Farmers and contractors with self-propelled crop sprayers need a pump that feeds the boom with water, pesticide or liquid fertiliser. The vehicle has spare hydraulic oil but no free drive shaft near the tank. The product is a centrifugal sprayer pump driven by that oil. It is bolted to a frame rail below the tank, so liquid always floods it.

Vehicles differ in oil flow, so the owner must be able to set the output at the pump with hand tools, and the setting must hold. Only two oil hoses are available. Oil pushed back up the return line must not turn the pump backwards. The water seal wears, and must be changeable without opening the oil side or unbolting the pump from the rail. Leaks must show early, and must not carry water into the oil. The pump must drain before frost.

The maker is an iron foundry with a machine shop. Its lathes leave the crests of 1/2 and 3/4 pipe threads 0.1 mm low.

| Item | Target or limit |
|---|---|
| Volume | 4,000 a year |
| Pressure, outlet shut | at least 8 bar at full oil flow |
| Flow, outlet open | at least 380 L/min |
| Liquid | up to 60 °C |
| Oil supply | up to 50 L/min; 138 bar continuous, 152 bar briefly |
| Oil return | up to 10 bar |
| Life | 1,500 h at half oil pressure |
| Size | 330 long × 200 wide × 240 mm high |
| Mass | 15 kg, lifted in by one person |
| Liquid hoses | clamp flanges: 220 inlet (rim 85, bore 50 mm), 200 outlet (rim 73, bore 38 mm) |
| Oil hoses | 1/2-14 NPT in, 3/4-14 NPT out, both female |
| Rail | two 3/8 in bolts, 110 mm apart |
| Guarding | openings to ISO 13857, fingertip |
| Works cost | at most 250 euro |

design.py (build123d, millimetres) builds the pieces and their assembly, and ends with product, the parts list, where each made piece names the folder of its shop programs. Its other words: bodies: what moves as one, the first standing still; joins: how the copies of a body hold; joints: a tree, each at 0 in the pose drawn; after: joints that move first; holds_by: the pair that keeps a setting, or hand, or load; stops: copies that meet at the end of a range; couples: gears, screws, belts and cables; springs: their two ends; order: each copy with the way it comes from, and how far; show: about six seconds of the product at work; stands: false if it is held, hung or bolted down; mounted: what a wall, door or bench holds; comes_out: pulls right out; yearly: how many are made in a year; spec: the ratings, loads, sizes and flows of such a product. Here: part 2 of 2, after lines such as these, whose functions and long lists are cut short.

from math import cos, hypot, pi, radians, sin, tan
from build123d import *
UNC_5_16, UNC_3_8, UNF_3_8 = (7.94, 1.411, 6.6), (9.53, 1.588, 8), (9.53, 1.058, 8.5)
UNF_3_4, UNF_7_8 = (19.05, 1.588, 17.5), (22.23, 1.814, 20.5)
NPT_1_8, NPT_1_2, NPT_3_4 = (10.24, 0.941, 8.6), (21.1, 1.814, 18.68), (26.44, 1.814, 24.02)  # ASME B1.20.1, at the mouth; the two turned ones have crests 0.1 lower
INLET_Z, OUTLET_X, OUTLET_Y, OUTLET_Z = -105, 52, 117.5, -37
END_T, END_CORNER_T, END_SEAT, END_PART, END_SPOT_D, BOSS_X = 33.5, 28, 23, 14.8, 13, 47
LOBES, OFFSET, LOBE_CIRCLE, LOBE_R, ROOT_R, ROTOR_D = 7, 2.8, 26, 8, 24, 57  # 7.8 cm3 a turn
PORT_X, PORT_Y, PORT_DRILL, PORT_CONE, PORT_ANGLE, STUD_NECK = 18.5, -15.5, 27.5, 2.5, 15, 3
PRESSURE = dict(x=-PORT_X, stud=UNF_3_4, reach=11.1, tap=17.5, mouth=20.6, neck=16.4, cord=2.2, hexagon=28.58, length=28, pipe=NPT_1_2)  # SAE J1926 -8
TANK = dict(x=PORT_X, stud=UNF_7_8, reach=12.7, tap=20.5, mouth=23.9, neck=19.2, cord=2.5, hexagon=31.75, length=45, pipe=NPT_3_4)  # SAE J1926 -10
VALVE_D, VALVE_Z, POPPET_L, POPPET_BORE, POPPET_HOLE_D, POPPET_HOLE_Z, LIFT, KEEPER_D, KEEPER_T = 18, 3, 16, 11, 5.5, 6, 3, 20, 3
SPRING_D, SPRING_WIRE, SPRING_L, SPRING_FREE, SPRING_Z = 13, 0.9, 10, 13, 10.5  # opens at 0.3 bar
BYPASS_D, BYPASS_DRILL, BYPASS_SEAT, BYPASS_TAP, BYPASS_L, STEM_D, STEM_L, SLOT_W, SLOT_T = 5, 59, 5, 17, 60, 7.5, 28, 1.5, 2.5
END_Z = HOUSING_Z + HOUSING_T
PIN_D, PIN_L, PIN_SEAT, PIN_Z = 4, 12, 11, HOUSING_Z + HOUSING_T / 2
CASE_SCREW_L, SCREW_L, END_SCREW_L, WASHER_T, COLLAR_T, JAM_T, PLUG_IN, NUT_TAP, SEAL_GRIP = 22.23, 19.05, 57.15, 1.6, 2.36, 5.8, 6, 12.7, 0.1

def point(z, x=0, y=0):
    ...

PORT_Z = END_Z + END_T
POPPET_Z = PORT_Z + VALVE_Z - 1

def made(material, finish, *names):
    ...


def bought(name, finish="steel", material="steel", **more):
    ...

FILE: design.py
def thread(size, male, start, end):
    start, end = ([0, 0, v] if isinstance(v, (int, float)) else list(v) for v in (start, end))
    return {"male": male, "d": size[0], "pitch": size[1], "from": start, "to": end}


def four(name):
    return [f"{name}-{k}" for k in (1, 2, 3, 4)]


def put(way, travel, *copies):
    return {"put": [c if c[0] == "@" or c[-1].isdigit() else c + "-1" for c in copies], "from": way, "travel": travel}


FRONT, REAR, FAR = [-1, 0, 0], [1, 0, 0], [0, 1, 0]
BYPASS_AT = point(END_Z + END_PART, BOSS_X, PORT_Y)
OIL_IN, OIL_OUT = (point(PORT_Z + port["length"] - 3, port["x"], PORT_Y) for port in (PRESSURE, TANK))
pieces = {
    **made("cast iron GJL-300", "black paint", "Casing", "Mounting flange", "Motor body", "Gerotor housing", "End plate"),  # clamp flanges and fits are masked
    **made("sintered steel", "steel", "Inner rotor", "Outer rotor"),
    **made("stainless steel 440C", "stainless steel", "Shaft"),
    **made("stainless steel 304", "stainless steel", "Wear ring"),
    **made("stainless steel 303", "stainless steel", "Impeller hub"),
    **made("PA6-GF30", "white plastic", "Impeller disc", "Impeller shroud"),
    **made("free-cutting steel 11SMnPb30", "steel", "Seal cartridge", "Seal spacer", "Poppet", "Spring keeper"),
    **made("free-cutting steel 11SMnPb30", "zinc steel", "Pressure adapter", "Tank adapter", "Bypass screw"),
    **made("spring steel", "steel", "Check spring"),
    **made("rubber NBR", "black rubber", "Slinger"),
    **made("rubber FKM", "black rubber", "Seal washer"),
    "Plug": bought("square-head pipe plug 1/8-27 NPT", "stainless steel", "stainless steel 304", threads=[thread(NPT_1_8, True, 3.7, -PLUG_IN)]),
    "Casing screw": bought("hex cap screw 3/8-16 x 7/8, grade 5", "zinc steel", threads=[thread(UNC_3_8, True, 0, -CASE_SCREW_L)]),
    "Motor screw": bought("hex cap screw 5/16-18 x 3/4, grade 5", "zinc steel", threads=[thread(UNC_5_16, True, 0, -SCREW_L)]),
    "End screw": bought("socket cap screw 5/16-18 x 2 1/4", "blackened steel", threads=[thread(UNC_5_16, True, -28, -END_SCREW_L)]),
    "End washer": bought("high-collar lock washer 5/16", "blackened steel"),
    "Impeller nut": bought("high-crown cap nut 3/8-24 with locking patch", "stainless steel", "stainless steel 304", threads=[thread(UNF_3_8, False, 0, NUT_TAP)]),  # tightened to 12 N m
    "Lock nut": bought("jam nut 3/8-24", "zinc steel", threads=[thread(UNF_3_8, False, 0, JAM_T)]),
    "Bypass washer": bought("flat washer 3/8", "zinc steel"),
    **{name: bought("bonded thread-seal washer for 3/8-24, NBR in a steel retainer", finish, material)
       for name, finish, material in (("Thread gasket", "black rubber", "rubber NBR"), ("Gasket retainer", "zinc steel", "steel"))},
    "Woodruff key": bought("Woodruff key 404", "stainless steel", "stainless steel 316"),
    "Drive pin": bought("hardened dowel pin ISO 8734 4 x 12", material="bearing steel 100Cr6"),
    "Large dowel": {"bought": "ISO2338 6x24"}, "Small dowel": {"bought": "ISO2338 5x24"},
    "Bore ring": bought("internal retaining ring 1 3/8 in", material="spring steel", flexible=True),
    "Keeper ring": bought("internal retaining ring DIN 472 20 x 1", material="spring steel", flexible=True),
    "Shaft ring": bought("external retaining ring 5/8 in", material="spring steel", flexible=True),
    **dict.fromkeys(["Bearing inner ring", "Bearing outer ring"], bought("sealed ball bearing 1623-2RS, 5/8 x 1 3/8 x 7/16 in")),
    "Needle bearing": bought("drawn-cup needle bearing 5/8 x 13/16 x 3/4 in"),
    "Thrust bearing": bought("needle thrust bearing 5/8 x 1 1/8 in, with races of 1/32 and 3/32 in"),  # the thick race lies on the shaft ring
    "Lip seal": bought("steel-cased double-lip pressure shaft seal 5/8 x 1 x 1/4 in, 15 bar at 5 m/s, 35 bar peak", "black plastic", "PTFE"),  # its lips are stretched on the shaft
    **dict.fromkeys(["Seal head", "Seal seat"], bought("spring-loaded mechanical shaft seal 5/8 in, silicon carbide and FKM", "stainless steel", "stainless steel 316")),
    "Casing O-ring": bought("ORING 152x2.5", "black rubber", "rubber FKM"),
    **{f"{name} O-ring": bought(f"ORING {size}", "black rubber", "rubber NBR")
       for name, size in (("Housing", "60x2"), ("Cartridge", "32.5x1.5"), ("Rear cartridge", "31x1.5"), ("Pressure", "16.4x2.2"), ("Tank", "19.2x2.5"))},
}
pieces["End plate"]["threads"] = [thread(UNF_3_8, False, (BOSS_X, PORT_Y, END_PART), (BOSS_X - BYPASS_TAP, PORT_Y, END_PART)),
                                  *[thread(p["stud"], False, (p["x"], PORT_Y, END_T - STUD_NECK), (p["x"], PORT_Y, END_T - p["tap"])) for p in (PRESSURE, TANK)]]
pieces["Pressure adapter"]["threads"] = [thread(UNF_3_4, True, -STUD_NECK, -PRESSURE["reach"])]
pieces["Tank adapter"]["threads"] = [thread(UNF_7_8, True, -STUD_NECK, -TANK["reach"])]
pieces["Bypass screw"]["threads"] = [thread(UNF_3_8, True, STEM_L, BYPASS_L)]

product = {
    "name": "Hydraulic-driven centrifugal sprayer pump",
    "yearly": 4000,
    "pieces": pieces,
    "bodies": {
        "frame": ["Mounting flange-1"],
        "shaft": ["Shaft-1", "Impeller hub-1", "Impeller disc-1", "Impeller shroud-1", "Woodruff key-1", "Impeller nut-1", "Seal washer-1", "Seal head-1",
                  "Slinger-1", "Shaft ring-1", "Shaft ring-2", "Bearing inner ring-1", "Drive pin-1", "Inner rotor-1"],
        "outer rotor": ["Outer rotor-1"], "bypass screw": ["Bypass screw-1"], "lock nut": ["Lock nut-1"], "poppet": ["Poppet-1"],
    },
    "joins": [
        ["Seal seat-1", "Mounting flange-1", "press"], ["Seal head-1", "Shaft-1", "press"],  # they grip by a rubber cup and a rubber bellows
        ["Slinger-1", "Shaft-1", "press"],  # stretched on
        ["Impeller disc-1", "Impeller hub-1", "overmould"], ["Impeller shroud-1", "Impeller disc-1", "weld"],  # ultrasonic
        ["Wear ring-1", "Casing-1", "press"], ["Bearing inner ring-1", "Shaft-1", "press"], ["Lip seal-1", "Seal cartridge-1", "press"],
        ["Needle bearing-1", "Motor body-1", "press"], ["Needle bearing-2", "End plate-1", "press"],
        ["Large dowel-1", "Motor body-1", "press"], ["Small dowel-1", "Motor body-1", "press"],
        ["Shaft ring-1", "Shaft-1", "snap"], ["Shaft ring-2", "Shaft-1", "snap"], ["Bore ring-1", "Motor body-1", "snap"], ["Keeper ring-1", "Tank adapter-1", "snap"],
    ],
    "joints": [
        {"name": "shaft", "type": "hinge", "on": "frame", "moves": "shaft", "at": point(PIN_Z), "axis": REAR},
        {"name": "outer rotor", "type": "hinge", "on": "frame", "moves": "outer rotor", "at": point(PIN_Z, 0, -OFFSET), "axis": REAR},
        {"name": "bypass", "type": "screw", "on": "frame", "moves": "bypass screw", "at": BYPASS_AT, "axis": FAR, "pitch": UNF_3_8[1], "range": [0, 42 * 360],
         "after": {"lock": 90}, "comes_out": True, "holds_by": ["Lock nut-1", "Bypass washer-1"]},  # wide open at four turns
        {"name": "lock", "type": "screw", "on": "bypass screw", "moves": "lock nut", "at": BYPASS_AT, "axis": FAR, "pitch": UNF_3_8[1], "range": [0, 16 * 360], "comes_out": True},
        {"name": "check", "type": "slide", "on": "frame", "moves": "poppet", "at": point(POPPET_Z, PORT_X, PORT_Y), "axis": REAR, "range": [0, LIFT], "holds_by": "load"},
    ],
    "stops": [{"joint": "bypass", "at": 0, "between": ["Bypass screw-1", "End plate-1"]}, {"joint": "check", "at": 0, "between": ["Poppet-1", "Tank adapter-1"]},
              {"joint": "check", "at": LIFT, "between": ["Poppet-1", "Spring keeper-1"]}],
    "couples": [{"follows": "outer rotor", "drive": "shaft", "ratio": (LOBES - 1) / LOBES, "between": ["Outer rotor-1", "Inner rotor-1"]}],
    "springs": [{"copy": "Check spring-1", "from": ["poppet", point(POPPET_Z + SPRING_Z, PORT_X, PORT_Y)], "to": ["frame", point(POPPET_Z + SPRING_Z + SPRING_L, PORT_X, PORT_Y)]}],
    "order": [  # O-rings and retaining rings are stretched or sprung into their grooves
        {"group": "cartridge", "steps": [{"put": ["Seal cartridge-1"]}, put(REAR, 15, "Lip seal"), put(FRONT, 10, "Cartridge O-ring"), put(REAR, 10, "Rear cartridge O-ring")]},
        # The lip crosses the front groove on a fitting sleeve; the bearing's punch bears on its inner ring and stops on the impeller's shoulder
        {"group": "spindle", "steps": [{"put": ["Shaft-1"]}, put(REAR, 60, "Shaft ring-2"), put(FRONT, 125, "Thrust bearing"), put(FRONT, 120, "Seal spacer"),
                                       put(FRONT, 115, "@cartridge"), put(FRONT, 100, "Bearing inner ring", "Bearing outer ring"), put(FRONT, 90, "Shaft ring-1")]},
        {"group": "end", "steps": [{"put": ["End plate-1"]}, put(FRONT, 25, "Needle bearing-2", "Housing O-ring-2")]},
        {"group": "pressure", "steps": [{"put": ["Pressure adapter-1"]}, put(FRONT, 15, "Pressure O-ring")]},
        {"group": "tank", "steps": [{"put": ["Tank adapter-1"]}, put(REAR, 50, "Poppet"), put(REAR, 40, "Check spring"), put(REAR, 30, "Spring keeper"),
                                    put(REAR, 30, "Keeper ring"), put(FRONT, 15, "Tank O-ring")]},
        {"group": "impeller", "steps": [{"put": ["Impeller hub-1"]}, put(FRONT, 25, "Impeller disc"), put(FRONT, 20, "Impeller shroud")]},  # the disc is moulded on
        {"group": "casing", "steps": [{"put": ["Casing-1"]}, put(REAR, 55, "Wear ring"), put(FRONT, 80, *four("Plug"))]},
        {"put": ["Motor body-1"]}, put(REAR, 25, "Needle bearing-1", "Large dowel", "Small dowel", "Housing O-ring-1"),
        put(FRONT, 95, "@spindle"), put(FRONT, 90, "Bore ring"), put(FAR, 45, "Drive pin"),
        put(REAR, 35, "Inner rotor"), put(REAR, 35, "Outer rotor"), put(REAR, 35, "Gerotor housing"), put(REAR, 25, "@end"),
        put(REAR, 15, *four("End washer")), put(REAR, 70, *four("End screw")),
        put(FAR, 50, "Bypass screw"), put(FAR, 25, "Thread gasket", "Gasket retainer"), put(FAR, 25, "Bypass washer"), put(FAR, 25, "Lock nut"),
        put(REAR, 20, "@pressure"), put(REAR, 45, "@tank"),
        put(FRONT, 80, "Slinger"), put(FRONT, 90, "Mounting flange"),
        {"put": four("Motor screw")[:2], "path": [[22, 0, 0], [0, 0, 40]]}, {"put": four("Motor screw")[2:], "path": [[22, 0, 0], [0, 0, -40]]},
        put(FRONT, 70, "Seal seat", "Seal head"),  # the seat goes in first
        put(FRONT, 40, "Seal washer"), {"put": ["Woodruff key-1"], "path": [[0, 6, 0], [-40, 0, 0]]},
        put(FRONT, 40, "@impeller"), put(FRONT, 30, "Impeller nut"), put(FRONT, 50, "Casing O-ring"), put(FRONT, 55, "@casing"), put(REAR, 65, *four("Casing screw")),
    ],
    "show": [{"move": {"lock": 180}, "seconds": 0.4}, {"move": {"bypass": 1080}, "seconds": 0.8}, {"move": {"check": LIFT, "shaft": 120}, "seconds": 0.8},
             {"move": {"bypass": 0, "shaft": 600}, "seconds": 1.2, "steady": True}, {"move": {"lock": 0, "shaft": 2520}, "seconds": 3, "steady": True}],
    "stands": False, "mounted": ["Mounting flange-1"],
    "spec": {
        "size": [299, 181, 217.5], "grams": 11800,
        "mates": [["Pressure adapter-1", "1/2 NPT"], ["Tank adapter-1", "3/4 NPT"], ["Casing-1", "220 manifold flange"], ["Casing-1", "200 manifold flange"]],
        "loads": [{"joint": "shaft", "newton_metres": 18}, {"in": "Casing-1", "bar": 9}, {"in": "Mounting flange-1", "bar": 9},
                  {"in": "Gerotor housing-1", "bar": 152}, {"in": "End plate-1", "bar": 152}, {"in": "Pressure adapter-1", "bar": 152}],
        "flows": [{"of": "water", "bar": 9, "in": point(INLET_Z + 5), "out": point(OUTLET_Z, OUTLET_X, OUTLET_Y - 5), "bore": 6},
                  # The working oil fills a growing pocket, crosses in it, and leaves a shrinking one by the check valve
                  {"of": "oil", "bar": 152, "in": OIL_IN, "out": point(PIN_Z, -PORT_X, PORT_Y)},
                  {"of": "oil", "bar": 152, "in": point(PIN_Z, PORT_X, PORT_Y), "out": OIL_OUT, "open": {"check": LIFT}, "shut": {"check": 0}},
                  # The bypass round the rotors
                  {"of": "oil", "bar": 152, "in": OIL_IN, "out": OIL_OUT, "open": {"lock": 90, "bypass": 1440, "check": LIFT}, "shut": {"bypass": 0, "check": 0}}],
    },
}
